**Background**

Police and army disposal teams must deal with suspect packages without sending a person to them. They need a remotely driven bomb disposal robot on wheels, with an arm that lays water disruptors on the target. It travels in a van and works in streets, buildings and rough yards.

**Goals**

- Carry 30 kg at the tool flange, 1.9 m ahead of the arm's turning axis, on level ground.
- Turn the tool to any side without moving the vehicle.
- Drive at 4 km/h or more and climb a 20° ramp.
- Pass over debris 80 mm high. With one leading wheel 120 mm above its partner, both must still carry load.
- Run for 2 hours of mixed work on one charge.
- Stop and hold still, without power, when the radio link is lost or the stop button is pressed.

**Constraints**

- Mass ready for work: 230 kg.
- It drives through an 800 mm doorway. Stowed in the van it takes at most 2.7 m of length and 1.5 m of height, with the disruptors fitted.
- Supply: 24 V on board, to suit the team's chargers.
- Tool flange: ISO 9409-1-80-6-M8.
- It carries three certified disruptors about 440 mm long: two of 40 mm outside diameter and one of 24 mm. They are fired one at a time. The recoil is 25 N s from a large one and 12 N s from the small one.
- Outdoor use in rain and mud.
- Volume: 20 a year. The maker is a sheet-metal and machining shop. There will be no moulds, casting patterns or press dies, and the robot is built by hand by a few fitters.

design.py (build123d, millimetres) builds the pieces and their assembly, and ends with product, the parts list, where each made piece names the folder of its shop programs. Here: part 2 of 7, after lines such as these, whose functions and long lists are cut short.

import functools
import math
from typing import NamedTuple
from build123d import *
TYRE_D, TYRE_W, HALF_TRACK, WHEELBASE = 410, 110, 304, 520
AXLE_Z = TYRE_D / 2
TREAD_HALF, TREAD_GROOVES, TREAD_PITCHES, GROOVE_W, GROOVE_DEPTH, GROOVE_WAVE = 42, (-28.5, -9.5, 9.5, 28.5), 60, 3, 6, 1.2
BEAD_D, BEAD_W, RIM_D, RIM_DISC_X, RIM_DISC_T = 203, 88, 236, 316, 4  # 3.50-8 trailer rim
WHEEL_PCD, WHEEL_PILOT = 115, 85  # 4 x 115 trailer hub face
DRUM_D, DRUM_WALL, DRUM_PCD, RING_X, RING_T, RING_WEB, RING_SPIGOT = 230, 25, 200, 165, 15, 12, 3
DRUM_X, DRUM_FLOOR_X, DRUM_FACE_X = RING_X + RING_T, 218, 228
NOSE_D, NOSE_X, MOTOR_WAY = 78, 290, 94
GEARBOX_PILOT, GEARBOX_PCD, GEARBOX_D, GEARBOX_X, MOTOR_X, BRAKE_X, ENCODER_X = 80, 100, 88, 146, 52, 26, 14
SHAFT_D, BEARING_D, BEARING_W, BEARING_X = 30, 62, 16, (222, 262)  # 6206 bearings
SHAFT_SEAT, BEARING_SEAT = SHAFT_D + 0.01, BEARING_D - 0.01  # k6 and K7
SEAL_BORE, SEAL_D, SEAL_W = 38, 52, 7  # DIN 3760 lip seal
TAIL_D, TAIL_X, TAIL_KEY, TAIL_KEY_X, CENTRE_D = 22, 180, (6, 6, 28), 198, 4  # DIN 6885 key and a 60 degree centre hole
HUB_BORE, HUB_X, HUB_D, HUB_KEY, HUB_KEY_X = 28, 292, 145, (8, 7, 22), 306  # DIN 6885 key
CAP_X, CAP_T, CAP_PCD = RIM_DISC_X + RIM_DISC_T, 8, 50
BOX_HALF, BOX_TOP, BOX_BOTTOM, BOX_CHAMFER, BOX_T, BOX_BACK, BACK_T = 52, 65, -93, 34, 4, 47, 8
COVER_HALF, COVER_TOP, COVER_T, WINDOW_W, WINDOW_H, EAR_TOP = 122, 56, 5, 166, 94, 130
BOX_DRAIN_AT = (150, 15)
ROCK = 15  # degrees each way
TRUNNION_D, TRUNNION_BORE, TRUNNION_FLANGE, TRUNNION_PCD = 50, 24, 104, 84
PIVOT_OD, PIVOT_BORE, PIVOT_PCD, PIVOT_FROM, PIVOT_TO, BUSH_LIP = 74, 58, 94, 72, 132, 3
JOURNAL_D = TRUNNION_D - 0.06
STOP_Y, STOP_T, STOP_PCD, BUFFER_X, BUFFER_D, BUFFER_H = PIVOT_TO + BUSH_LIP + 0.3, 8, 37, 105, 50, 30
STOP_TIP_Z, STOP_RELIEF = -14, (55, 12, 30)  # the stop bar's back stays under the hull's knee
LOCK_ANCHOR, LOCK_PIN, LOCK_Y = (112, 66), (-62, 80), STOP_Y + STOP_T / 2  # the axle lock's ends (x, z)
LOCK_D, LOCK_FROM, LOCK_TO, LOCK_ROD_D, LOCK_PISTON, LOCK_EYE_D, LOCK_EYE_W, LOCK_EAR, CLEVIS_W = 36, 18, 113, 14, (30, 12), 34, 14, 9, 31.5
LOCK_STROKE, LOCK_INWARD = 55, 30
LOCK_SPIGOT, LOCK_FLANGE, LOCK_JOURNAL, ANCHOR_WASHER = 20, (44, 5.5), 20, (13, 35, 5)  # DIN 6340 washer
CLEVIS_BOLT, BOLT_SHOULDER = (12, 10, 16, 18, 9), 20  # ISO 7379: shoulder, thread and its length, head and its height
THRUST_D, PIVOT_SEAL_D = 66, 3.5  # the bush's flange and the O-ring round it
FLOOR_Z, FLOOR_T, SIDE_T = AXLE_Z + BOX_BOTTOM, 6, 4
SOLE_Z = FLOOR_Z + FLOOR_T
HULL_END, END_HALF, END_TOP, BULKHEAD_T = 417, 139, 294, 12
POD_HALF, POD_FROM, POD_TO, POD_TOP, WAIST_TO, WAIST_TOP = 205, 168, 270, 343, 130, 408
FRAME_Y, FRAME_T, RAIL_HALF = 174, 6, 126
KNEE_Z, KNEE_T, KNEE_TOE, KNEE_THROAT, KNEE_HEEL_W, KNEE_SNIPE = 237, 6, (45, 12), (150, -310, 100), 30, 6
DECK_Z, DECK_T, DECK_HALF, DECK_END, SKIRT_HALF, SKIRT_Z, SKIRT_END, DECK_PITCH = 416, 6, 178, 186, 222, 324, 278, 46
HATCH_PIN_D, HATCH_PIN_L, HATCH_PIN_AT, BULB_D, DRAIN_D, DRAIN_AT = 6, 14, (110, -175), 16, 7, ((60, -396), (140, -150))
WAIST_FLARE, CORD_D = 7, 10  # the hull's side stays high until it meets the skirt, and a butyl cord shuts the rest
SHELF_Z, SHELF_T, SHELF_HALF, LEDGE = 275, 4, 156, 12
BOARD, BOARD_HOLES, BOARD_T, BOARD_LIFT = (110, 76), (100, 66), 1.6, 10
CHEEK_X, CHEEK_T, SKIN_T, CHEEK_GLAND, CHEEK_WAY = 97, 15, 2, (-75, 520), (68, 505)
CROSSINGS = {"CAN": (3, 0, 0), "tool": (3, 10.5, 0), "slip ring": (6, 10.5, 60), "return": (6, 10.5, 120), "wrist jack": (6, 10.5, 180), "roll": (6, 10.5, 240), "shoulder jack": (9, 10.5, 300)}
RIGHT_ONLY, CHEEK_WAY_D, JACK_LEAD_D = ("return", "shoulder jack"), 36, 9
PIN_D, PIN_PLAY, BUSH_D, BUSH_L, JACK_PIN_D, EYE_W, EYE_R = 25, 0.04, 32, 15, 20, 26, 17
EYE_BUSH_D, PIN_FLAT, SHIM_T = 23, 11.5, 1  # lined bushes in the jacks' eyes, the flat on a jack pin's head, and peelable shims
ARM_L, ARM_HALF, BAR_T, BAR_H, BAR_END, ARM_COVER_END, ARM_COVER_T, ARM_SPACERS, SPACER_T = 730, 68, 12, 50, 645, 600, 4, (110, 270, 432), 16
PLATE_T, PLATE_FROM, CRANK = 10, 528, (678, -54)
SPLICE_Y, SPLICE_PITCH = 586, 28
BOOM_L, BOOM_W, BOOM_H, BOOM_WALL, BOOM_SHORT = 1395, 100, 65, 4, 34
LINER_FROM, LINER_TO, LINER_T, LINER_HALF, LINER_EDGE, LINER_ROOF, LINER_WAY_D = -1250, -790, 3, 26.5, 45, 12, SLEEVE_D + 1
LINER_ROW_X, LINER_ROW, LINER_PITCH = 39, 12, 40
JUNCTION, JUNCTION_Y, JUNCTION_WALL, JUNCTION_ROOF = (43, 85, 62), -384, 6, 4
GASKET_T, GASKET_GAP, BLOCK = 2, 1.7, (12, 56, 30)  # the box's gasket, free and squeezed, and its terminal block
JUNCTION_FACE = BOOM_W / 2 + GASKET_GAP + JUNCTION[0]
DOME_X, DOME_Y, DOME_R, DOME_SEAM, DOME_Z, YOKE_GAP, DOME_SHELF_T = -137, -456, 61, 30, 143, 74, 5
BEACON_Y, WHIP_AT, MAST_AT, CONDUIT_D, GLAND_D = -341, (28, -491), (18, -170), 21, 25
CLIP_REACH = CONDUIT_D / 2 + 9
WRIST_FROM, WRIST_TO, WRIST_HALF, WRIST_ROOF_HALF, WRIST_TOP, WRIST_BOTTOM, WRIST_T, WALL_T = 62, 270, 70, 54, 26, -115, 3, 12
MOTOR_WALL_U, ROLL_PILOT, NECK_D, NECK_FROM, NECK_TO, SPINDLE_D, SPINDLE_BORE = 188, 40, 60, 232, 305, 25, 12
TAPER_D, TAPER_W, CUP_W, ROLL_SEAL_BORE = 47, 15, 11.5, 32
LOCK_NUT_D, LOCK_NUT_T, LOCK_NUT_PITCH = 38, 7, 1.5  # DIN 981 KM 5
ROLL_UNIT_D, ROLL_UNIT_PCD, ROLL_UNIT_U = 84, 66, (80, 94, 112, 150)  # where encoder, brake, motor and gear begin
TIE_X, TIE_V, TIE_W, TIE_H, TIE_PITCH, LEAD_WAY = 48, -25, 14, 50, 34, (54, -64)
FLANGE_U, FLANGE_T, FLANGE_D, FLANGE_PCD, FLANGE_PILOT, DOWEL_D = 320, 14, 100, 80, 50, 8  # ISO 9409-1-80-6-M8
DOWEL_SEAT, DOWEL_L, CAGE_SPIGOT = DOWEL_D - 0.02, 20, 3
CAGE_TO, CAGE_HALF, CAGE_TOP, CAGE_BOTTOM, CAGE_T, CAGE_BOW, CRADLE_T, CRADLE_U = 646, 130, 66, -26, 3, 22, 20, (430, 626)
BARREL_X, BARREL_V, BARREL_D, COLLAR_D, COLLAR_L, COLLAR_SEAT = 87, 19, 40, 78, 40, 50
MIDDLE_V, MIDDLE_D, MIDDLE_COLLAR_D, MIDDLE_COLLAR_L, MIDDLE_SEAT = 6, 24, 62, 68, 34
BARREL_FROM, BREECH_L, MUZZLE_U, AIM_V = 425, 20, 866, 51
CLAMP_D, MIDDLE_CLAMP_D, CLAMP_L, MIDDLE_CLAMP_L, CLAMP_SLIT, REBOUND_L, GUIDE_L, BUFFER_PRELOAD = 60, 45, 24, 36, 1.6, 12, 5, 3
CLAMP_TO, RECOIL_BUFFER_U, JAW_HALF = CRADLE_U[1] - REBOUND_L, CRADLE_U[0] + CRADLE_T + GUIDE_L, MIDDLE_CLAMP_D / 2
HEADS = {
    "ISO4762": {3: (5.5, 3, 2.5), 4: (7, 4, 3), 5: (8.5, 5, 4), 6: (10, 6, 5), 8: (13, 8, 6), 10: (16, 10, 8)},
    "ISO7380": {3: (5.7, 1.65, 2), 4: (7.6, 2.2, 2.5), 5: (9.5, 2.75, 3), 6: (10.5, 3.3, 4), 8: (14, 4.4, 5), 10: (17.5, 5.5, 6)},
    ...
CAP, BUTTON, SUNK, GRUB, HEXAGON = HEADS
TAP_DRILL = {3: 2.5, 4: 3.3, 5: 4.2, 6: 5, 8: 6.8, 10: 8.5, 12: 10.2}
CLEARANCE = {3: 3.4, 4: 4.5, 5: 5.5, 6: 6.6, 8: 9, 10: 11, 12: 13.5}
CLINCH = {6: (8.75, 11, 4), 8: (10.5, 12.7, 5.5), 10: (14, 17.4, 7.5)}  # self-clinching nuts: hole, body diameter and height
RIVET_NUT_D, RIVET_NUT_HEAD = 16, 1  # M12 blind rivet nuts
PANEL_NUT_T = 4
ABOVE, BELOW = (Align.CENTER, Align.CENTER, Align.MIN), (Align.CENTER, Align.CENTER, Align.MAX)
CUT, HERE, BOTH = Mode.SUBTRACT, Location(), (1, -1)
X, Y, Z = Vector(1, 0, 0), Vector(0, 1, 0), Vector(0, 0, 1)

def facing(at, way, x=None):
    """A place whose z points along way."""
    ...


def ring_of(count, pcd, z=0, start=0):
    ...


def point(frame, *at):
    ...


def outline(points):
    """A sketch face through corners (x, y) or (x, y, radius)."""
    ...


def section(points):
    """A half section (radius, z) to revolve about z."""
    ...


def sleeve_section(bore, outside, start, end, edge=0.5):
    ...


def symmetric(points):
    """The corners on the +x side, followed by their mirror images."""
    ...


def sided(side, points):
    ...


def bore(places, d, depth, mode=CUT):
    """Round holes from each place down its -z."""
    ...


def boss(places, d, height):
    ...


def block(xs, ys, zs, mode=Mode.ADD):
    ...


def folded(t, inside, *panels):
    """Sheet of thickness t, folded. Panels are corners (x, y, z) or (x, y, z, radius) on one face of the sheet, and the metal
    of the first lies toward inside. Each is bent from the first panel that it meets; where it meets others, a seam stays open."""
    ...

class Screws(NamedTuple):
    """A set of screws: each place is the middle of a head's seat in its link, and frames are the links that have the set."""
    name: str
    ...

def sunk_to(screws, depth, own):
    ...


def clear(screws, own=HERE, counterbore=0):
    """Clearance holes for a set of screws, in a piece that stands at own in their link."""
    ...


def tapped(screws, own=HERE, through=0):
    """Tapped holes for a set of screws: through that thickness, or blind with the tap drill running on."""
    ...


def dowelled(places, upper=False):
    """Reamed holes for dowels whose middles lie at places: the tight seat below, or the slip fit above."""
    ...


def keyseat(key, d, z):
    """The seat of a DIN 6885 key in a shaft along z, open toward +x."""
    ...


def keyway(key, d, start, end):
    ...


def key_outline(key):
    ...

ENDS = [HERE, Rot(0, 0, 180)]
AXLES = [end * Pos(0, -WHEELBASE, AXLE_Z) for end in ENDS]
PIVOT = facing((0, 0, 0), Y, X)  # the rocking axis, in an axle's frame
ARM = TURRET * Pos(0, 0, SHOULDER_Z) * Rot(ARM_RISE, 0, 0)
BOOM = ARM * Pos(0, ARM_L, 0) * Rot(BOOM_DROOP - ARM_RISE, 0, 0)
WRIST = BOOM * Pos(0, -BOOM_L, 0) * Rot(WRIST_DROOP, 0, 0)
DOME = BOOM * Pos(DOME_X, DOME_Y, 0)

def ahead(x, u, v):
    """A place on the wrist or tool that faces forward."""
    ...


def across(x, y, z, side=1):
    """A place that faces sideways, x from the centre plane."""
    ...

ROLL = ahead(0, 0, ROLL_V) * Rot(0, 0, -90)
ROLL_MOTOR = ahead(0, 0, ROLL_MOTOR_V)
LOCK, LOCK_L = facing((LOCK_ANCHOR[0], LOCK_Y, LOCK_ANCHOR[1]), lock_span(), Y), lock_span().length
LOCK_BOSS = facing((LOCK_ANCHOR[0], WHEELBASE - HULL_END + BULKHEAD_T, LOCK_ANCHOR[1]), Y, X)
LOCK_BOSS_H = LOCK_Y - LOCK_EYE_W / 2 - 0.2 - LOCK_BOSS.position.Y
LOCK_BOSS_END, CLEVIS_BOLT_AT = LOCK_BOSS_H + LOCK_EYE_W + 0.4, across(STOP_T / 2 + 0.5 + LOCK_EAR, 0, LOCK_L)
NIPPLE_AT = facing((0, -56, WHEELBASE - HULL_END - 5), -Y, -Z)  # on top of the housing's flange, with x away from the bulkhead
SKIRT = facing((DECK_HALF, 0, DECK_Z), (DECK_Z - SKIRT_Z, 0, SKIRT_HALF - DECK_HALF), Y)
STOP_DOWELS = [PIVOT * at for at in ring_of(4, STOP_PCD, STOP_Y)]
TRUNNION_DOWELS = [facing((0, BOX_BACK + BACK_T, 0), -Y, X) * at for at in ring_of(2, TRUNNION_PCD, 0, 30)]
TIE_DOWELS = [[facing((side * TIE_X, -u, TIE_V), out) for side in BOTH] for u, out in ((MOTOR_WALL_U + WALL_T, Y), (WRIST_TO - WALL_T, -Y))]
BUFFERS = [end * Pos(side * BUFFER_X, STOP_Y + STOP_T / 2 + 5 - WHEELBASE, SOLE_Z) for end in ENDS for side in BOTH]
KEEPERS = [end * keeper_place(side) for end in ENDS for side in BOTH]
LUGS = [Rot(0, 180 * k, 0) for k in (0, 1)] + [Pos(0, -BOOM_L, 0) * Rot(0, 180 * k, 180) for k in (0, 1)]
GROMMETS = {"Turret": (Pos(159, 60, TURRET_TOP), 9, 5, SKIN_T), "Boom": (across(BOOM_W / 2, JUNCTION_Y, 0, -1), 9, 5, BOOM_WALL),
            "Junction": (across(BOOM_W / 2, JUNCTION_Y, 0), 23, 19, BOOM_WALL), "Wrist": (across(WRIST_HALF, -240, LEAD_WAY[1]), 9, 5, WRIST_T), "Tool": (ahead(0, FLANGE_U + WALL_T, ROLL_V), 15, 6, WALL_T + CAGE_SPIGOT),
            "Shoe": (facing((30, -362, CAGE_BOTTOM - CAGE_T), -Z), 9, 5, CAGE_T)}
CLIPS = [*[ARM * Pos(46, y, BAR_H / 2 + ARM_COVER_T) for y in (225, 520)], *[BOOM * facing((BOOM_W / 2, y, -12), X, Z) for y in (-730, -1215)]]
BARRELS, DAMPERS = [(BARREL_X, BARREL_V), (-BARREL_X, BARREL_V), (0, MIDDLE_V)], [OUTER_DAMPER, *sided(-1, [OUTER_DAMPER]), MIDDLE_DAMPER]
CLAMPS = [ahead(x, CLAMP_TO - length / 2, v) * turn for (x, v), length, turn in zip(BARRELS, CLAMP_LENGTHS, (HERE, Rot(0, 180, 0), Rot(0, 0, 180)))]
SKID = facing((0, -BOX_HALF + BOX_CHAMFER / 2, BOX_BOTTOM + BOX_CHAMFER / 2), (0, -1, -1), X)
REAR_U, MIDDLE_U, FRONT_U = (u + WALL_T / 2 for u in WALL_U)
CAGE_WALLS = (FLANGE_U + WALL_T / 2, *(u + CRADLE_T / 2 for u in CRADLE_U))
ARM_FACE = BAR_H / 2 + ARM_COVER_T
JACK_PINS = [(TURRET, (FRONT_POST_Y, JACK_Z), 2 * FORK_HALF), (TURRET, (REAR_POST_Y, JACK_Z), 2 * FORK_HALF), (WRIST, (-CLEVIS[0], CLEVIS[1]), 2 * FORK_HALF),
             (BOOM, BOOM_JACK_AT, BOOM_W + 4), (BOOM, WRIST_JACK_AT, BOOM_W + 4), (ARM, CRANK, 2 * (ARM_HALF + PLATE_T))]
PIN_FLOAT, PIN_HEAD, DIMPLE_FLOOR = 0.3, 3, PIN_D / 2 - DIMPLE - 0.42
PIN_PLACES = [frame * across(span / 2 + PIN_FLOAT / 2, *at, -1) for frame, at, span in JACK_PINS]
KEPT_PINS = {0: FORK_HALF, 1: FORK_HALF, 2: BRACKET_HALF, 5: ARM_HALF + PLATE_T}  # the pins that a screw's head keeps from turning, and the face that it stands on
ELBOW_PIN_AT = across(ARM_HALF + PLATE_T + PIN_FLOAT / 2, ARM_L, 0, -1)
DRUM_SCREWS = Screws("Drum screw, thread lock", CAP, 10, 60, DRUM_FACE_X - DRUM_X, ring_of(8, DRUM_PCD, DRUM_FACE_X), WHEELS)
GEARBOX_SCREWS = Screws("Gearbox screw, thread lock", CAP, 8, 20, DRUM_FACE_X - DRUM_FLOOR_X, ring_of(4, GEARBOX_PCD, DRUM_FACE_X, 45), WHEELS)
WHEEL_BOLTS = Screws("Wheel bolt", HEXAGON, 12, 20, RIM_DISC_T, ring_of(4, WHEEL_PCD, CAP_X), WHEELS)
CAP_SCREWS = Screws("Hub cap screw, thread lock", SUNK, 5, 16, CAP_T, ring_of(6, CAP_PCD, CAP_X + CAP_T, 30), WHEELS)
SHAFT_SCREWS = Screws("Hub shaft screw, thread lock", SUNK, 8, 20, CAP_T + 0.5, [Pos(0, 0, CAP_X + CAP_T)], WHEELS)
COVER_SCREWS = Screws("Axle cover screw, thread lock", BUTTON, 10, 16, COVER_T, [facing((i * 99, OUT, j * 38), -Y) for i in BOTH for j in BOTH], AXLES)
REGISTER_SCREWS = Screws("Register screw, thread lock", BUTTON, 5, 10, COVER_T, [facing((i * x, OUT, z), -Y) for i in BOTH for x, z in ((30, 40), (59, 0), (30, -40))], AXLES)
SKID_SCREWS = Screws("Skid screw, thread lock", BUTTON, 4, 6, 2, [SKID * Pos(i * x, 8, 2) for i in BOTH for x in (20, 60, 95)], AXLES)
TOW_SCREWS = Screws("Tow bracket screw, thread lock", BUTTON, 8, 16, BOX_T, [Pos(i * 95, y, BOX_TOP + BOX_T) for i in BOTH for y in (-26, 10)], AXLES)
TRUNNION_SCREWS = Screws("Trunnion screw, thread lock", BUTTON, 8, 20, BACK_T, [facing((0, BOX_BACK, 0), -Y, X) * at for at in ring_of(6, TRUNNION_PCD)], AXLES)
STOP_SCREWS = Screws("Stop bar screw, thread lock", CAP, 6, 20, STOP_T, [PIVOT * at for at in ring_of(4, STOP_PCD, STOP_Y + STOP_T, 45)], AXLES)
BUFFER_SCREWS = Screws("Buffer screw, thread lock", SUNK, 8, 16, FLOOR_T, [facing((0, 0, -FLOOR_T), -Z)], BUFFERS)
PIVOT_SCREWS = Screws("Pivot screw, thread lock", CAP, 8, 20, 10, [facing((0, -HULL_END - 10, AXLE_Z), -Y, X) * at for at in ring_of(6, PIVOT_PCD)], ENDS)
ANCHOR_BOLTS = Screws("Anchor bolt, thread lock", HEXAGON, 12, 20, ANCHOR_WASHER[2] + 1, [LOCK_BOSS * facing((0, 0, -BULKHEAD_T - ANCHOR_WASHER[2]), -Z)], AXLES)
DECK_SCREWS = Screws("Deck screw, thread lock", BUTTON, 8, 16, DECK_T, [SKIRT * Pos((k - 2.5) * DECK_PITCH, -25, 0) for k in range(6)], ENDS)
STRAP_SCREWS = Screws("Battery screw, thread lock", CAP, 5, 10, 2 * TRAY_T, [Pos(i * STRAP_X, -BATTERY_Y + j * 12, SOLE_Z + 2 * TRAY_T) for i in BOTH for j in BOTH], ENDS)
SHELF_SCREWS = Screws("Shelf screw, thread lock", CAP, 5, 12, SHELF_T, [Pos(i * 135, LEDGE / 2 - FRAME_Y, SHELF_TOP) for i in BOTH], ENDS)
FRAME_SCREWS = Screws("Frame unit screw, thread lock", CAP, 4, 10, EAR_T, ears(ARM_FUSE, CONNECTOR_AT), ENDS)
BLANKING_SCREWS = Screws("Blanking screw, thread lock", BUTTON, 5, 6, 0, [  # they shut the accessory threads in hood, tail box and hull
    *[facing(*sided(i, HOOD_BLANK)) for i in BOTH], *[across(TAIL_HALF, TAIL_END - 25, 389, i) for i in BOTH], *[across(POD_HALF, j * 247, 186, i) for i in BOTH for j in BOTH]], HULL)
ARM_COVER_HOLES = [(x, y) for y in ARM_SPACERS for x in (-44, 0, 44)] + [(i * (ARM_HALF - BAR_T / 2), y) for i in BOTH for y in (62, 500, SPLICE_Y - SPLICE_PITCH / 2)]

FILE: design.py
ARM_COVER_SCREWS = Screws("Arm cover screw, thread lock", BUTTON, 5, 10, ARM_COVER_T, [facing((x, y, i * ARM_FACE), Z * i) for i in BOTH for x, y in ARM_COVER_HOLES], [ARM])
PLATE_SCREWS = Screws("Elbow plate screw, thread lock", SUNK, 8, 20, PLATE_T, [across(ARM_HALF + PLATE_T, SPLICE_Y + k * SPLICE_PITCH, z, i) for i in BOTH for k in (-1, 0, 1) for z in (-11, 11)], [ARM])
SHOULDER_GRUBS = Screws("Shoulder set screw, thread lock", GRUB, 6, 12, -3, [Pos(i * (ARM_HALF - BAR_T / 2), 0, DIMPLE_FLOOR + 12) for i in BOTH], [ARM])
ELBOW_GRUBS = Screws("Elbow set screw, thread lock", GRUB, 5, 10, -2, [Pos(i * (ARM_HALF + PLATE_T / 2), ARM_L, PIN_D / 2 + 10 - PIN_PLAY / 2) for i in BOTH], [ARM])
ELBOW_SCREWS = Screws("Elbow pin screw, thread lock", BUTTON, 6, 12, PIN_HEAD, [ELBOW_PIN_AT * Pos(0, 0, PIN_HEAD)], [ARM])
PIN_SCREWS = Screws("Jack pin screw, thread lock", BUTTON, 6, 12, PIN_HEAD, [Pos(0, 0, PIN_HEAD)], PIN_PLACES)
ANCHOR_CAP_SCREWS = Screws("Anchor cap screw, thread lock", BUTTON, 6, 12, PIN_HEAD, [LOCK_BOSS * Pos(0, 0, LOCK_BOSS_END + PIN_HEAD)], AXLES)
KEEPER_SEATS = {k: across(x, *JACK_PINS[k][1]) * Pos(-PIN_FLAT - HEADS[CAP][4][0] / 2 - 0.2, 0, 0) for k, x in KEPT_PINS.items()}
PIN_KEEPERS = Screws("Pin keeper screw, thread lock", CAP, 4, 8, 0, [HERE], [JACK_PINS[k][0] * at for k, at in KEEPER_SEATS.items()])
CLIP_SCREWS = Screws("Clip screw, thread lock", BUTTON, 4, 6, 2, [Pos(0, 0, 2)], CLIPS)

LUG_HOLES = [(-56, 12), (-56, -12), (-118, 0)]
LUG_SCREWS = Screws("Boom lug screw, thread lock", BUTTON, 8, 20, BOOM_WALL, [lug * across(BOOM_W / 2, y, z) for lug in LUGS for y, z in LUG_HOLES], [BOOM])
LINER_SCREWS = Screws("Boom liner screw, thread lock", SUNK, 5, 8, BOOM_WALL, [
    facing((i * LINER_ROW_X, (LINER_FROM + LINER_TO) / 2 + (k - (LINER_ROW - 1) / 2) * LINER_PITCH, -BOOM_H / 2), -Z) for i in BOTH for k in range(LINER_ROW)], [BOOM])
JUNCTION_SCREWS = Screws("Junction screw", SUNK, 4, 50, JUNCTION[0] + GASKET_GAP, [across(JUNCTION_FACE, JUNCTION_Y + i * 36, j * 23) for i in BOTH for j in BOTH], [BOOM])
BLOCK_SCREWS = Screws("Terminal block screw, thread lock", BUTTON, 3, 10, JUNCTION_ROOF, [across(JUNCTION_FACE, JUNCTION_Y + i * 14, 0) for i in BOTH], [BOOM])
DOME_SHELF_SCREWS = Screws("Camera shelf screw, thread lock", BUTTON, 4, 10, DOME_SHELF_T, [facing((i * 30, DOME_Y + j * 35, -BOOM_H / 2 - DOME_SHELF_T), -Z) for i in BOTH for j in BOTH], [BOOM])
DOME_SCREWS = Screws("Dome screw", BUTTON, 5, 12, DOME_SHELF_T, [facing((0, 0, -BOOM_H / 2 - DOME_SHELF_T), -Z) * at for at in ring_of(4, 90, 0, 45)], [DOME])

WRIST_GRUBS = Screws("Wrist set screw, thread lock", GRUB, 6, 12, -4, [Pos(0, 0, DIMPLE_FLOOR + 12)], [WRIST])
BRACKET_SCREWS = Screws("Wrist bracket screw, thread lock", CAP, 8, 25, WALL_T, [ahead(i * 15, WRIST_FROM + WALL_T, v) for i in BOTH for v in (8, -28)], [WRIST])
SHELL_SCREWS = Screws("Wrist shell screw, thread lock", BUTTON, 5, 12, WRIST_T, [
    *[Pos(i * 42, -u, WRIST_TOP) for i in BOTH for u in (REAR_U, MIDDLE_U, FRONT_U)],
    *[across(WRIST_HALF, -u, v, i) for i in BOTH for u, row in ((REAR_U, (-20, -66, -92)), (FRONT_U, (-30, -80))) for v in row]], [WRIST])
WRIST_FLOOR_SCREWS = Screws("Wrist floor screw, thread lock", BUTTON, 5, 12, WRIST_T, [facing((i * 42, -u, WRIST_BOTTOM), -Z) for i in BOTH for u in (REAR_U, MIDDLE_U, FRONT_U)], [WRIST])
NECK_SCREWS = Screws("Neck screw, thread lock", CAP, 5, 18, 8, [ROLL * at for at in ring_of(4, 70, WRIST_TO + 8, 45)], [WRIST])
ROLL_MOTOR_SCREWS = Screws("Roll motor screw, thread lock", SUNK, 5, 20, WALL_T, [ROLL_MOTOR * at for at in ring_of(4, ROLL_UNIT_PCD, MOTOR_WALL_U + WALL_T, 45)], [WRIST])
TIE_SCREWS = Screws("Wrist tie screw, thread lock", CAP, 6, 25, WALL_T, [Pos(0, 0, j * TIE_PITCH / 2) * at * Pos(0, 0, WALL_T) for end in TIE_DOWELS for at in end for j in BOTH], [WRIST])
FLANGE_SCREWS = Screws("Tool flange screw, thread lock", CAP, 8, 25, WALL_T, [ROLL * at for at in ring_of(6, FLANGE_PCD, FLANGE_U + WALL_T, 30)], [WRIST])
DOWEL_AT = ROLL * Pos(FLANGE_PCD / 2, 0, FLANGE_U)
CAGE_SCREWS = Screws("Cage screw, thread lock", BUTTON, 5, 12, CAGE_T, [
    *[Pos(i * 62, -u, CAGE_TOP) for i in BOTH for u in CAGE_WALLS],
    *[across(CAGE_HALF, -u, v, i) for i in BOTH for u in CAGE_WALLS for v in (52, -16)]], [WRIST])
CAGE_PLATE = Pos(0, -CAGE_WALLS[0], CAGE_TOP)
CAGE_PLATE_SCREWS = Screws("Cage plate screw, thread lock", BUTTON, 5, 16, 2 * CAGE_T, [CAGE_PLATE * Pos(0, 0, CAGE_T)], [WRIST])
SHOE_SCREWS = Screws("Shoe screw, thread lock", BUTTON, 5, 12, CAGE_T, [facing((i * 30, -u, CAGE_BOTTOM - CAGE_T), -Z) for i in BOTH for u in CAGE_WALLS[1:]], [WRIST])
COLLAR_GRUBS = Screws("Collar set screw, thread lock", GRUB, 6, 12, -10, [facing((x, -u, v - seat / 2 - 12 + 0.05), -Z) for u in CAGE_WALLS[1:] for (x, v), seat in zip(BARRELS, (COLLAR_SEAT, COLLAR_SEAT, MIDDLE_SEAT))], [WRIST])
OUTER_CLAMP_SCREWS, MIDDLE_CLAMP_SCREWS = (
    Screws(f"{name} clamp screw, thread lock", CAP, 6, 35, JAW_HALF + CLAMP_SLIT / 2, [facing((d / 2 + 8, -JAW_HALF, i * 6), -Y) for i in BOTH], [WRIST * at for at in clamps])
    for name, d, clamps in (("Outer", BARREL_D, CLAMPS[:2]), ("Middle", MIDDLE_D, CLAMPS[2:])))
AIM_SCREWS = Screws("Aiming camera screw", CAP, 4, 30, CRADLE_T, [facing((i * 26, -CRADLE_U[1], AIM_V - 4), Y) for i in BOTH], [WRIST])
INITIATOR_SCREWS = Screws("Interface unit screw", CAP, 4, 30, CRADLE_T, [ahead(i * 26, CRADLE_U[0] + CRADLE_T, AIM_V - 4) for i in BOTH], [WRIST])
LASER_SCREWS = Screws("Range laser screw", BUTTON, 3, 8, CAGE_T, [Pos(x, -572, CAGE_TOP) for x in (-36, -16)], [WRIST])

# ---------------------------------------------------------------- standard parts


@functools.cache
def make_screw(kind, d, length):
    head, height, key = HEADS[kind][d]
    tip = min(0.12 * d, 0.6)
    shank = [(0, -length), (d / 2 - tip, -length), (d / 2, tip - length)]
    with BuildPart() as p:
        if kind == CAP:
            revolve(section([*shank, (d / 2, 0), (head / 2, 0), (head / 2, 0.9 * height), (head / 2 - 0.1 * height, height), (0, height)]))
        elif kind == BUTTON:
            revolve(section([*shank, (d / 2, 0), (head / 2, 0), (head / 2, 0.15 * height), (0.44 * head, 0.45 * height), (0.34 * head, 0.78 * height), (0.22 * head, height), (0, height)]))
        elif kind == SUNK:
            revolve(section([*shank, (d / 2, -height), (head / 2, 0), (0, 0)]))
        else:
            revolve(section([*shank, (d / 2, 0), (0, 0)]))
        with BuildSketch(Plane.XY.offset(height if kind in (CAP, BUTTON) else 0)):
            RegularPolygon(key / 2, 6, major_radius=False)
        if kind == HEXAGON:
            extrude(amount=height)
        else:
            extrude(amount=-0.55 * (height or d), mode=CUT)
    return p.part


def make_ring(bore_d, outside, start, end, edge=0.3):
    """A plain ring: a spacer, a cap, a seal or a bearing's ring."""
    with BuildPart() as p:
        revolve(sleeve_section(bore_d, outside, start, end, edge))
    return p.part


def make_bearing_ring(bore_d, outside, width, outer):
    race = bore_d / 2 + 0.16 * (outside - bore_d)
    track = [(race, 0), (race, 0.3 * width), (race + 2, 0.4 * width), (race + 2, 0.6 * width), (race, 0.7 * width), (race, width)]
    with BuildPart() as p:
        if outer:
            revolve(section([*[(r + 0.05, z) for r, z in track], (outside / 2 - 0.3, width), (outside / 2, width - 0.3), (outside / 2, 0.3), (outside / 2 - 0.3, 0)]))
        else:
            revolve(section([*track, (bore_d / 2, width), (bore_d / 2, 0)]))
    return p.part


def make_taper_ring(outer):
    """The cup, whose back lies at z = 0, or the cone with its rollers."""
    small, large = 18.6, 22
    with BuildPart() as p:
        if outer:
            revolve(section([(small + 0.05, 0), (TAPER_D / 2 - 0.6, 0), (TAPER_D / 2, 0.6), (TAPER_D / 2, CUP_W), (large + 0.05, CUP_W)]))
        else:
            start = small + (large - small) / CUP_W
            revolve(section([(SPINDLE_D / 2, 0), (16, 0), (16, 1), (start, 1), (large, CUP_W), (small, CUP_W + 1.5), (small, TAPER_W), (SPINDLE_D / 2 + 0.6, TAPER_W), (SPINDLE_D / 2, TAPER_W - 0.6)]))
    return p.part


def make_lock_nut():
    with BuildPart() as p:
        revolve(sleeve_section(SPINDLE_D, LOCK_NUT_D, -LOCK_NUT_T, 0))
        with PolarLocations(LOCK_NUT_D / 2, 4):
            Box(4, 5, LOCK_NUT_T, align=BELOW, mode=CUT)
    return p.part


def make_circlip(groove, outside, thickness):
    with BuildPart() as p:
        with BuildSketch():
            Circle(outside / 2)
            Circle(groove / 2, mode=CUT)
            with Locations((-outside / 2, 0)):
                Rectangle(outside / 2, 3, mode=CUT)
        extrude(amount=thickness)
    return p.part


def make_key(key):
    with BuildPart() as p:
        extrude(Plane.YZ * key_outline(key), key[1], dir=X)
    return p.part


def make_dowel(d=DOWEL_D, length=DOWEL_L):
    with BuildPart() as p:
        Cylinder(d / 2, length)
        chamfer(p.edges().filter_by(GeomType.CIRCLE), 0.6)
    return p.part


def make_shoulder_bolt(d, thread, thread_l, head, height):
    tip = -BOLT_SHOULDER - thread_l
    with BuildPart() as p:
        revolve(section([(0, tip), (thread / 2 - 0.6, tip), (thread / 2, tip + 0.6), (thread / 2, -BOLT_SHOULDER), (d / 2 - 0.02, -BOLT_SHOULDER), (d / 2 - 0.02, 0), (head / 2, 0), (head / 2, height, 1), (0, height)]))
        with BuildSketch(Plane.XY.offset(height)):
            RegularPolygon(d / 4, 6, major_radius=False)
        extrude(amount=-0.55 * height, mode=CUT)
    return p.part


def make_grease_nipple():
    """Its head leans 45 degrees toward +x."""
    with BuildPart() as head:
        revolve(section([(0, 0), (3, 0), (3, 7), (2.2, 9), (3.25, 12, 1), (2, 14), (0, 14)]))
    with BuildPart() as p:
        with BuildSketch():
            RegularPolygon(4.5, 6, major_radius=False, rotation=30)
        extrude(amount=10)
        bore([HERE], 6, 5, Mode.ADD)
        with Locations(Pos(0, 0, 7) * Rot(0, 45, 0)):
            add(head.part)
    return p.part


def make_o_ring(inside, cord):
    with BuildPart() as p:
        Torus((inside + cord) / 2, cord / 2)
    return p.part


def make_rivet_nut():
    """Drawn as set in the boom's wall, whose outside lies at z = 0."""
    r = RIVET_NUT_D / 2
    with BuildPart() as p:
        revolve(section([(6, RIVET_NUT_HEAD), (r + 1, RIVET_NUT_HEAD), (r + 1, 0), (r, 0), (r, -BOOM_WALL), (r + 1, -BOOM_WALL), (r, -BOOM_WALL - 2), (r, -16), (6, -16)]))
    return p.part


def make_panel_nut(d):
    with BuildPart() as p:
        with BuildSketch():
            RegularPolygon(d / 2 + 2.5, 6, major_radius=False)
            Circle(d / 2, mode=CUT)
        extrude(amount=PANEL_NUT_T)
    return p.part


def make_clinch_nut(d):
    """Its knurled shank stands above z = 0, in the sheet."""
    hole, body, height = CLINCH[d]
    with BuildPart() as p:
        revolve(section([(d / 2, -height), (body / 2, -height), (body / 2, 0), (hole / 2 + 0.03, 0), (hole / 2 + 0.03, 3), (d / 2, 3)]))
    return p.part


def make_standoff():
    with BuildPart() as p:
        with BuildSketch():
            RegularPolygon(2.75, 6, major_radius=False)
        extrude(amount=-BOARD_LIFT)
        bore([Pos(0, 0, -BOARD_LIFT)], 3, SHELF_T, Mode.ADD)
        bore([HERE], 3, 7)
    return p.part


def make_gland(d=CONDUIT_D):
    r, way_r = GLAND_D / 2, d / 2 + 0.1
    with BuildPart() as p:
        revolve(section([(way_r, -6), (r, -6), (r, 7), (r + 1, 7), (r + 1, 16), (r - 2, 20), (way_r, 20)]))
        with BuildSketch():
            RegularPolygon(r + 1.5, 6, major_radius=False)
            Circle(r - 1, mode=CUT)
        extrude(amount=5)
    return p.part


def make_grommet(hole, way_d, wall):
    r = hole / 2
    with BuildPart() as p:
        revolve(section([(way_d / 2, 2), (r + 2, 2, 1), (r + 2, 0), (r, 0), (r, -wall), (r + 0.6, -wall), (r - 0.5, -wall - 2), (way_d / 2, -wall - 2)]))
    return p.part


def crossing(name):
    _, radius, angle = CROSSINGS[name]
    return Rot(0, 0, angle) * Pos(radius, 0, 0)


def make_cheek_grommet(without=()):
    with BuildPart() as p:
        add(make_grommet(CHEEK_WAY_D + 1, 0, CHEEK_T))  # tight in the cheek
        for name, (d, *_) in CROSSINGS.items():
            if name not in without:
                bore([crossing(name) * Pos(0, 0, 2)], d, CHEEK_T + 4)
    return p.part


def grommet_hole(name):
    at, hole, _, wall = GROMMETS[name]
    bore([at], hole, wall)


def make_clip():
    with BuildPart() as p:
        with BuildSketch(Plane.XZ):
            with Locations((CLIP_REACH, CONDUIT_D / 2 + 2)):
                Circle(CONDUIT_D / 2 + 2)
            with Locations(((CLIP_REACH - 7) / 2, 1)):
                Rectangle(CLIP_REACH + 7, 2)
            with Locations((CLIP_REACH, CONDUIT_D / 2 + 2)):
                Circle(CONDUIT_D / 2 + 0.1, mode=CUT)
        extrude(amount=6.5, both=True)
        bore([Pos(0, 0, 2)], CLEARANCE[CLIP_SCREWS.d], 2)
    return p.part

# ---------------------------------------------------------------- wheels and their drives


def make_tyre():
    """The carcass, and round it one moulded pitch of tread, repeated."""
    crown, wall, bead, seat, step = TYRE_D / 2, TYRE_W / 2, BEAD_W / 2, BEAD_D / 2, 360 / TREAD_PITCHES
    belt, edge = crown - 24, wall - 4
    with BuildPart() as carcass:
        with BuildSketch(Plane.XZ):
            with BuildLine():
                Line((belt + 1, 0.2 - edge), (belt + 1, edge - 0.2))
                ThreePointArc((belt - 10, -TREAD_HALF), (belt - 4, 0), (belt - 10, TREAD_HALF))
                for s in BOTH:
                    ThreePointArc((belt + 1, s * (edge - 0.2)), (crown - 50, s * wall), (RIM_D / 2 + 1, s * (bead + 6)))
                    Polyline((RIM_D / 2 + 1, s * (bead + 6)), (RIM_D / 2 + 1, s * bead), (seat, s * bead), (seat, s * (bead - 10)), (RIM_D / 2, s * (bead - 6)))
                    ThreePointArc((RIM_D / 2, s * (bead - 6)), (crown - 54, s * (wall - 8)), (belt - 10, s * TREAD_HALF))
            make_face()
        revolve(axis=Axis.Z)
    with BuildPart() as tread:
        with BuildSketch(Plane.XZ):
            with BuildLine():
                ThreePointArc((crown - 9, -TREAD_HALF), (crown, 0), (crown - 9, TREAD_HALF))
                Polyline((crown - 9, TREAD_HALF), (belt, edge), (belt - 1.5, edge - 3), (belt - 1.5, 3 - edge), (belt, -edge), (crown - 9, -TREAD_HALF))
            make_face()
        revolve(axis=Axis.Z, revolution_arc=step)
        middle, reach = Rot(0, 0, step / 2), crown * math.radians(step) * 0.6
        for z in TREAD_GROOVES:
            wave = [(-reach, z - 1.4 * GROOVE_WAVE), (0, z + GROOVE_WAVE), (reach, z - 1.4 * GROOVE_WAVE)]
            groove = outline([(y, w - GROOVE_W / 2) for y, w in wave] + [(y, w + GROOVE_W / 2) for y, w in wave[::-1]])
            extrude(middle * (Plane.YZ.offset(crown - GROOVE_DEPTH - abs(z) / 8) * groove), 12, mode=CUT)
        with Locations(*[middle * Pos(crown - 11, 0, s * (TREAD_HALF + 1)) * Rot(0, s * 29, 0) for s in BOTH]):
            Box(20, 4, 6, mode=CUT)
    on_seam = lambda face: any(all(abs((Rot(0, 0, -turn) * Pos(v)).position.Y) < 1e-5 for v in face.vertices()) for turn in (0, step))
    pitch = [face for face in tread.faces() if not on_seam(face)]
    return carcass.part.fuse(Solid(Shell([Rot(0, 0, k * step) * face for k in range(TREAD_PITCHES) for face in pitch])))


def make_rim():
    seat, bead, lip, well, disc = BEAD_D / 2, BEAD_W / 2, RIM_D / 2, 90, RIM_DISC_X - HALF_TRACK
    outer = [(well, 18), (seat, 28), (seat, bead), (lip, bead), (lip, bead + 7), (lip - 3, bead + 8), (lip - 6, bead + 4), (seat - 3, bead + 3), (seat - 3, 29.5), (well - 3, 19.5)]
    with BuildPart() as p:
        revolve(section([*outer[::-1], *[(r, -z) for r, z in outer]]))
        revolve(section([(WHEEL_PILOT / 2, disc), (76, disc), (well - 2, disc - 7), (well - 2, disc - 3), (76, disc + RIM_DISC_T), (WHEEL_PILOT / 2, disc + RIM_DISC_T)]))
        clear(WHEEL_BOLTS, Pos(0, 0, HALF_TRACK))
    return p.part


def make_valve():
    with BuildPart() as p:
        revolve(section([(0, 0), (6, 0), (5, 10), (3.5, 14), (3.5, 20), (4.5, 20), (4.5, 30), (0, 30)]))
    return p.part


VALVE_AT = Rot(0, 0, 45) * facing((92.75, 0, HALF_TRACK + 24.5), (-10, 0, 11.5))


def make_drive_housing():
    r, inner, lip = DRUM_D / 2, DRUM_D / 2 - DRUM_WALL, BEARING_X[1] + BEARING_W
    with BuildPart() as p:
        revolve(section([
            (inner + 0.5, DRUM_X), (r - 0.5, DRUM_X), (r, DRUM_X + 0.5), (r, DRUM_FACE_X - 2), (r - 2, DRUM_FACE_X), (NOSE_D / 2 + 2, DRUM_FACE_X), (NOSE_D / 2, DRUM_FACE_X + 2),
            (NOSE_D / 2, NOSE_X - 1), (NOSE_D / 2 - 1, NOSE_X), (SEAL_D / 2 + 0.5, NOSE_X), (SEAL_D / 2, NOSE_X - 1), (SEAL_D / 2, NOSE_X - SEAL_W), (23, NOSE_X - SEAL_W), (23, lip),
            (BEARING_SEAT / 2, lip), (BEARING_SEAT / 2, BEARING_X[0] + 0.5), (BEARING_D / 2 + 0.5, BEARING_X[0]), (GEARBOX_PILOT / 2, BEARING_X[0]), (GEARBOX_PILOT / 2, DRUM_FLOOR_X + 0.5),
            (GEARBOX_PILOT / 2 + 0.5, DRUM_FLOOR_X), (inner - 2, DRUM_FLOOR_X), (inner, DRUM_FLOOR_X - 2), (inner, DRUM_X + 0.5)]))
        clear(DRUM_SCREWS)
        clear(GEARBOX_SCREWS)
    return p.part


def make_drive_ring():
    r, spigot, top, web = DRUM_D / 2, DRUM_D / 2 - DRUM_WALL - 0.05, DRUM_X + RING_SPIGOT, RING_X + RING_WEB
    with BuildPart() as p:
        revolve(section([(MOTOR_WAY / 2, RING_X), (r - 1, RING_X), (r, RING_X + 1), (r, DRUM_X), (spigot, DRUM_X), (spigot, top - 0.5), (spigot - 0.5, top), (spigot - 6, top),
                         (spigot - 12, web), (MOTOR_WAY / 2 + 1, web), (MOTOR_WAY / 2, web - 1)]))
        tapped(DRUM_SCREWS, through=RING_T)
    return p.part


def make_hub_shaft():
    r, tail, seat, collar, end = SHAFT_SEAT / 2, TAIL_D / 2 - 0.01, HUB_BORE / 2 - 0.01, BEARING_X[1] + BEARING_W, CAP_X - 0.5
    with BuildPart() as p:
        revolve(section([
            (0, TAIL_X + CENTRE_D * math.cos(math.radians(30))), (CENTRE_D / 2, TAIL_X), (tail - 1, TAIL_X), (tail, TAIL_X + 1), (tail, 216.5), (r - 0.5, 216.5), (r, 217), (r, BEARING_X[0] - 1.6), (14.3, BEARING_X[0] - 1.6), (14.3, BEARING_X[0]), (r, BEARING_X[0]),
            (r, collar), (SEAL_BORE / 2 - 1, collar), (SEAL_BORE / 2, collar + 2), (SEAL_BORE / 2, HUB_X), (seat, HUB_X), (seat, end - 0.5), (seat - 0.5, end), (0, end)]))  # DIN 471 groove
        keyseat(TAIL_KEY, TAIL_D, TAIL_KEY_X)
        keyseat(HUB_KEY, HUB_BORE, HUB_KEY_X)
        tapped(SHAFT_SCREWS)
    return p.part


def make_bearing_spacer():
    return make_ring(54, BEARING_D - 0.2, BEARING_X[0] + BEARING_W, BEARING_X[1])


def make_inner_spacer():
    """Backs the outboard bearing's inner ring while the shaft is pressed in"""
    return make_ring(SHAFT_D + 0.2, 38, BEARING_X[0] + BEARING_W, BEARING_X[1])


def make_wheel_hub():
    pilot, back = WHEEL_PILOT / 2 - 0.1, RIM_DISC_X - 14
    with BuildPart() as p:
        revolve(section([(HUB_BORE / 2 + 0.6, HUB_X), (33, HUB_X), (34, HUB_X + 1), (34, back), (HUB_D / 2 - 1, back), (HUB_D / 2, back + 1), (HUB_D / 2, RIM_DISC_X - 1), (HUB_D / 2 - 1, RIM_DISC_X),
                         (pilot, RIM_DISC_X), (pilot, CAP_X - 0.5), (pilot - 0.5, CAP_X), (HUB_BORE / 2 + 0.6, CAP_X), (HUB_BORE / 2, CAP_X - 0.6), (HUB_BORE / 2, HUB_X + 0.6)]))
        keyway(HUB_KEY, HUB_BORE, HUB_X, CAP_X)
        tapped(WHEEL_BOLTS, through=14)
        tapped(CAP_SCREWS)
    return p.part


def make_hub_cap():
    with BuildPart() as p:
        boss([Pos(0, 0, CAP_X)], WHEEL_PILOT - 1, CAP_T)
        chamfer(p.edges().sort_by(Axis.Z)[-1], 1.5)
        clear(CAP_SCREWS)
        clear(SHAFT_SCREWS)
    return p.part


def output_section(play=0):
    return [(23 + play, 172 - play), (23 + play, 178 + play), (20 + play, 178 + play), (20 + play, 216)]


def make_wheel_gearbox():
    with BuildPart() as p:
        revolve(section([(0, GEARBOX_X), (GEARBOX_D / 2 - 2, GEARBOX_X), (GEARBOX_D / 2, GEARBOX_X + 2), (GEARBOX_D / 2, DRUM_FLOOR_X - 12), (60, DRUM_FLOOR_X - 12), (60, DRUM_FLOOR_X),
                         (GEARBOX_PILOT / 2 - 0.02, DRUM_FLOOR_X), (GEARBOX_PILOT / 2 - 0.02, BEARING_X[0] - 0.15), (26, BEARING_X[0] - 0.15), (26, 216), *output_section(0.05)[::-1], (0, 171.95)]))
        tapped(GEARBOX_SCREWS, through=12)
    return p.part


def make_wheel_output():
    with BuildPart() as p:
        revolve(section([(0, 172), *output_section(), (TAIL_D / 2, 216), (TAIL_D / 2, TAIL_X - 2), (0, TAIL_X - 2)]))
        keyway(TAIL_KEY, TAIL_D, TAIL_X - 2, 216)
    return p.part


def make_can(d, start, end, band=0):
    """The outside of a motor, a brake or an encoder, with end shields band long."""
    with BuildPart() as p:
        boss([Pos(0, 0, start)], d, end - start)
        chamfer(p.edges().filter_by(GeomType.CIRCLE), 1)
        if band:
            revolve(sleeve_section(d - 3, d + 2, start + band, end - band), mode=CUT)
    return p.part


# ---------------------------------------------------------------- rocking axles


def strip(half, *corners):
    """Panels half wide each way in x, through (y, z) corners."""
    return [[(-half, *a), (half, *a), (half, *b), (-half, *b)] for a, b in zip(corners, corners[1:])]


def make_axle_shell():
    knee = BOX_BOTTOM + BOX_CHAMFER
    with BuildPart() as p:
        add(folded(BOX_T, -Z, *strip(RING_X, (BOX_BACK, BOX_TOP), (-BOX_HALF, BOX_TOP), (-BOX_HALF, knee), (BOX_CHAMFER - BOX_HALF, BOX_BOTTOM), (BOX_BACK, BOX_BOTTOM))))
        with BuildSketch(Plane.XZ.offset(BOX_HALF)):
            RectangleRounded(WINDOW_W, WINDOW_H, 20)
        extrude(amount=-BOX_T, mode=CUT)
        bore([Pos(side * BOX_DRAIN_AT[0], BOX_DRAIN_AT[1], BOX_BOTTOM + BOX_T) for side in BOTH], DRAIN_D, BOX_T)
        tapped(SKID_SCREWS, through=BOX_T)
        for screws in (COVER_SCREWS, TOW_SCREWS):
            bore(sunk_to(screws, screws.grip, HERE), CLINCH[screws.d][0], BOX_T)
    return p.part


def make_axle_back():
    with BuildPart() as p:
        block((-RING_X, RING_X), (BOX_BACK, BOX_BACK + BACK_T), (BOX_BOTTOM, BOX_TOP))
        bore([PIVOT * Pos(0, 0, BOX_BACK + BACK_T)], 40, BACK_T)
        clear(TRUNNION_SCREWS)
        dowelled(TRUNNION_DOWELS, upper=True)
    return p.part


def make_axle_cover():
    y, low = -BOX_HALF, BOX_BOTTOM + BOX_CHAMFER
    ear = [(COVER_HALF, y, low), (COVER_HALF, y - 48, low, 12), (COVER_HALF, y - 48, low + 36, 12), (COVER_HALF, y - 30, COVER_TOP, 8), (COVER_HALF, y, COVER_TOP)]
    with BuildPart() as p:
        add(folded(COVER_T, -Y, *strip(COVER_HALF, (y, low), (y, COVER_TOP)), ear, sided(-1, ear)))
        bore([across(COVER_HALF, y - 33, low + 18, side) for side in BOTH], 12.5, COVER_T)
        clear(COVER_SCREWS)
        clear(REGISTER_SCREWS)
    return p.part


def make_cover_register():
    with BuildPart() as p:
        with BuildSketch(Plane.XZ.offset(BOX_HALF)):
            RectangleRounded(WINDOW_W - 1.5, WINDOW_H - 1.5, 20)
        extrude(amount=-COVER_T)
        tapped(REGISTER_SCREWS, through=COVER_T)
    return p.part


def make_skid_plate():
    with BuildPart() as p:
        with BuildSketch():
            RectangleRounded(2 * COVER_HALF, 36, 3)
        extrude(amount=2)
        clear(SKID_SCREWS, SKID)
    return p.part


def make_tow_bracket():
    ear = [(COVER_HALF, -42, BOX_TOP), (COVER_HALF, -42, EAR_TOP, 16), (COVER_HALF, -2, EAR_TOP, 16), (COVER_HALF, 26, BOX_TOP + 24), (COVER_HALF, 26, BOX_TOP)]
    with BuildPart() as p:
        add(folded(BOX_T, Z, *strip(COVER_HALF, (-42, BOX_TOP), (26, BOX_TOP)), ear, sided(-1, ear)))
        bore([across(COVER_HALF, -23, EAR_TOP - 18, side) for side in BOTH], 12.5, BOX_T)
        clear(TOW_SCREWS)
    return p.part


def make_trunnion():
    r, way_r, back, face = JOURNAL_D / 2, TRUNNION_BORE / 2, BOX_BACK + BACK_T, PIVOT_FROM - BUSH_LIP
    with BuildPart() as p:
        revolve(section([(way_r + 1, back - 4), (19.3, back - 4), (19.8, back - 3.5), (19.8, back), (TRUNNION_FLANGE / 2 - 1, back), (TRUNNION_FLANGE / 2, back + 1), (TRUNNION_FLANGE / 2, face - 1),
                         (TRUNNION_FLANGE / 2 - 1, face), (r, face), (r, STOP_Y - 1), (r - 1, STOP_Y), (way_r + 0.5, STOP_Y), (way_r, STOP_Y - 0.5), (way_r, back - 3)]))
        tapped(TRUNNION_SCREWS, PIVOT, through=face - back)
        tapped(STOP_SCREWS, PIVOT)
        dowelled([PIVOT.inverse() * at for at in STOP_DOWELS + TRUNNION_DOWELS])
    return p.part


def make_pivot_housing():
    r, seat, wall = PIVOT_OD / 2 - 0.05, PIVOT_BORE / 2, WHEELBASE - HULL_END
    with BuildPart() as p:
        revolve(section([(seat + 0.7, PIVOT_FROM), (r - 1, PIVOT_FROM), (r, PIVOT_FROM + 1), (r, wall - 10), (56, wall - 10), (56, wall), (r, wall), (r, PIVOT_TO - 1), (r - 1, PIVOT_TO),
                         (seat + 0.7, PIVOT_TO), (seat, PIVOT_TO - 0.7), (seat, PIVOT_FROM + 0.7)]))
        clear(PIVOT_SCREWS, AXLES[0] * PIVOT)
        bore([NIPPLE_AT], 6, 8)
        bore([NIPPLE_AT], TAP_DRILL[6], PIVOT_OD / 2)  # grease reaches both bushes from the room between them
    return p.part


def flanged_bush(bore_d, seat_d, flange_d, length, tight):
    """A bush with its flange above z = 0. The two of a pivot are reamed in line once they are pressed in and their seats are screwed tight."""
    a, b = (bore_d + 0.04) / 2, (seat_d + tight) / 2
    with BuildPart() as p:
        revolve(section([(a + 0.5, -length), (b - 0.5, -length), (b, 1 - length), (b, 0), (flange_d / 2, 0), (flange_d / 2, BUSH_LIP), (a + 0.6, BUSH_LIP), (a, BUSH_LIP - 0.6), (a, 0.5 - length)]))
    return p.part


def make_trunnion_bush():
    return flanged_bush(TRUNNION_D, PIVOT_BORE, THRUST_D, 20, 0.08)


def make_stop_bar():
    drop, lean, tip = AXLE_Z - SOLE_Z - BUFFER_H, math.radians(ROCK), BUFFER_X + BUFFER_D / 2 + 8
    under = lambda x: (x * math.sin(lean) - drop) / math.cos(lean)
    lever = [(LOCK_PIN[0] + x, LOCK_PIN[1] + z, r) for x, z, r in ((-50, -63, 12), (-12, 15, 14), (15, 15, 14), (15, -45, 14))]
    with BuildPart() as p:
        with BuildSketch(Plane.XZ.offset(-STOP_Y)):
            add(outline([*symmetric([(tip, STOP_TIP_Z, 4), (tip, under(tip), 4), (0, under(0), 30)]), *lever, (20, 31, 12), STOP_RELIEF]))
            Circle(TRUNNION_BORE / 2 - 1, mode=CUT)
            with Locations(LOCK_PIN):
                Circle(CLEVIS_BOLT[0] / 2, mode=CUT)
        extrude(amount=-STOP_T)
        clear(STOP_SCREWS)
        dowelled(STOP_DOWELS, upper=True)
    return p.part


def make_lock_boss():
    """A stud that is bolted through the bulkhead, and carries the lock's eye."""
    spigot, journal, body, flange, flange_t = LOCK_SPIGOT / 2 - 0.02, LOCK_JOURNAL / 2 - 0.03, LOCK_EYE_D / 2, LOCK_FLANGE[0] / 2, LOCK_FLANGE[1]
    foot = 1 - BULKHEAD_T
    with BuildPart() as p:
        revolve(section([(0, foot), (spigot - 0.8, foot), (spigot, foot + 0.8), (spigot, 0), (flange, 0), (flange, flange_t - 0.5), (flange - 0.5, flange_t), (body, flange_t), (body, LOCK_BOSS_H - 1), (body - 1, LOCK_BOSS_H),
                         (journal, LOCK_BOSS_H), (journal, LOCK_BOSS_END - 0.8), (journal - 0.8, LOCK_BOSS_END), (0, LOCK_BOSS_END)]))
        tapped(ANCHOR_BOLTS, LOCK_BOSS)
        tapped(ANCHOR_CAP_SCREWS, LOCK_BOSS)
    return p.part


def make_lock_cylinder():
    """Filled with oil, which passes the piston only while the valve on its side is powered."""
    room = LOCK_STROKE + LOCK_PISTON[1]
    with BuildPart() as p:
        boss([Pos(0, 0, LOCK_FROM)], LOCK_D, LOCK_TO - LOCK_FROM)
        boss([across(-LOCK_EYE_W / 2, 0, 0)], LOCK_EYE_D, LOCK_EYE_W)
        block((-LOCK_EYE_W / 2, LOCK_EYE_W / 2), (-11, 11), (0, LOCK_FROM))
        block((0, 26), (-14, 14), (26, 56))
        boss([across(26, 0, 41)], 26, 22)
        bore([across(LOCK_EYE_W / 2, 0, 0)], LOCK_JOURNAL, LOCK_EYE_W)
        bore([Pos(0, 0, LOCK_TO)], LOCK_ROD_D + 0.1, room)
        bore([Pos(0, 0, (LOCK_FROM + LOCK_TO + room) / 2)], LOCK_PISTON[0] + 0.1, room)
    return p.part


def make_lock_rod():
    near, piston = CLEVIS_BOLT_AT.position.X, (LOCK_FROM + LOCK_TO - LOCK_PISTON[1] - LOCK_STROKE) / 2 + LOCK_INWARD
    with BuildPart() as p:
        with BuildSketch(Plane.YZ.offset(near - CLEVIS_W)):
            add(outline(symmetric([(13, LOCK_L - 31, 2), (13, LOCK_L + 13, 12)])))
        extrude(amount=CLEVIS_W)
        block((LOCK_EAR - near, near - LOCK_EAR), (-13, 13), (LOCK_L - 23, LOCK_L + 13), CUT)
        boss([Pos(0, 0, piston)], *LOCK_PISTON)
        boss([Pos(0, 0, piston)], LOCK_ROD_D, LOCK_L - 30 - piston)
        bore([CLEVIS_BOLT_AT], CLEVIS_BOLT[0], BOLT_SHOULDER)
        bore([CLEVIS_BOLT_AT], CLEVIS_BOLT[1], CLEVIS_W)
    return p.part


def make_buffer():
    """Rubber between two steel faces."""
    with BuildPart() as p:
        Cylinder(BUFFER_D / 2, BUFFER_H, align=ABOVE)
        chamfer(p.edges().filter_by(GeomType.CIRCLE), 0.5)
        tapped(BUFFER_SCREWS, through=12)
    return p.part


# ---------------------------------------------------------------- hull

PLAN = [(END_HALF, -HULL_END, END_TOP), (POD_HALF, -POD_TO, POD_TOP), (POD_HALF, -POD_FROM, POD_TOP), (RING_X, -WAIST_TO, WAIST_TOP)]
PLAN += [(x, -y, top) for x, y, top in PLAN[::-1]]
FLARES = [(RING_X + WAIST_FLARE, end * (WAIST_TO + WAIST_FLARE * (POD_FROM - WAIST_TO) / (POD_HALF - RING_X)), WAIST_TOP) for end in (-1, 1)]


def at_both_ends(screws):
    return screws._replace(places=[end * at for end in ENDS for at in screws.places])


def make_hull_floor():
    with BuildPart() as p:
        with BuildSketch(Plane.XY.offset(FLOOR_Z)):
            add(outline(symmetric([(x, y, 3) for x, y, _ in PLAN])))
        extrude(amount=FLOOR_T)
        tapped(at_both_ends(STRAP_SCREWS), through=FLOOR_T)
        clear(BUFFER_SCREWS._replace(places=[at * BUFFER_SCREWS.places[0] for at in BUFFERS]))
        bore([end * Pos(side * x, y, SOLE_Z) for end in ENDS for side in BOTH for x, y in DRAIN_AT], DRAIN_D, FLOOR_T)
    return p.part


def make_hull_side():
    walls = [[(*a[:2], SOLE_Z), (*b[:2], SOLE_Z), b, a] for a, b in zip(PLAN, PLAN[1:])]
    for k, corner in zip((2, 4), FLARES):
        walls[k].insert(3, corner)
    with BuildPart() as p:
        add(folded(SIDE_T, -X, *(walls[k] for k in (3, 2, 1, 0, 4, 5, 6))))
        bore([across(RING_X, 0, AXLE_Z)], MOTOR_WAY, SIDE_T)
        bore(KEEPERS[::3], CLINCH[6][0], SIDE_T)
        tapped(BLANKING_SCREWS, through=SIDE_T)
    return p.part


def make_bulkhead():
    half = END_HALF - SIDE_T * math.cos(math.atan2(POD_HALF - END_HALF, HULL_END - POD_TO)) - 0.05
    with BuildPart() as p:
        block((-half, half), (-HULL_END, BULKHEAD_T - HULL_END), (SOLE_Z, END_TOP))
        bore([facing((0, -HULL_END, AXLE_Z), -Y)], PIVOT_OD + 0.5, BULKHEAD_T)
        bore([AXLES[0] * LOCK_BOSS], LOCK_SPIGOT, BULKHEAD_T)
        tapped(PIVOT_SCREWS, through=BULKHEAD_T)
    return p.part


def make_cross_frame():
    half = POD_HALF - SIDE_T
    with BuildPart() as p:
        with BuildSketch(Plane.XZ.offset(FRAME_Y)):
            add(outline(symmetric([(half, SOLE_Z), (half, POD_TOP), (RING_X + 2, DECK_Z - DECK_T)])))
            with Locations((-80, 346), (80, 346)):
                RectangleRounded(132, 92, 16, mode=CUT)
            with Locations((-90, 192), (90, 192)):
                RectangleRounded(140, 90, 16, mode=CUT)
        extrude(amount=FRAME_T)
        tapped(FRAME_SCREWS, through=FRAME_T)
    return p.part


def make_hull_knee():
    """Ties the bulkhead's corner, under the lock boss, to the side and the cross frame, with 4 mm fillet welds above and below"""
    taper = math.atan2(POD_HALF - END_HALF, HULL_END - POD_TO)
    inside = lambda y: END_HALF + (y + HULL_END) * math.tan(taper) - SIDE_T / math.cos(taper)
    front, fold, back, side = BULKHEAD_T - HULL_END, SIDE_T * math.tan(taper / 2) - POD_TO, -FRAME_Y - FRAME_T, POD_HALF - SIDE_T
    with BuildPart() as p:
        with BuildSketch(Plane.XY.offset(KNEE_Z)):
            add(outline([(KNEE_TOE[0], front + KNEE_TOE[1]), (KNEE_TOE[0], front), (inside(front) - KNEE_SNIPE, front), (inside(front + KNEE_SNIPE), front + KNEE_SNIPE), (side, fold, 10),
                         (side, back - KNEE_SNIPE), (side - KNEE_SNIPE, back), (side - KNEE_HEEL_W, back), KNEE_THROAT]))
        extrude(amount=KNEE_T)
    return p.part


def deck_rail_corners():
    top, foot = (point(SKIRT, 0, -s, -DECK_T) for s in (12, 44))
    return [(RING_X, top.Z), (top.X, top.Z), (foot.X, foot.Z), (RING_X, foot.Z)]


def make_deck_rail():
    with BuildPart() as p:
        with BuildSketch(Plane.XZ):
            add(outline(deck_rail_corners()))
        extrude(amount=RAIL_HALF, both=True)
        tapped(DECK_SCREWS)
    return p.part


def make_shelf_ledge():
    with BuildPart() as p:
        block((-150, 150), (-FRAME_Y, LEDGE - FRAME_Y), (SHELF_Z - LEDGE, SHELF_Z))
        tapped(SHELF_SCREWS, through=LEDGE)
    return p.part
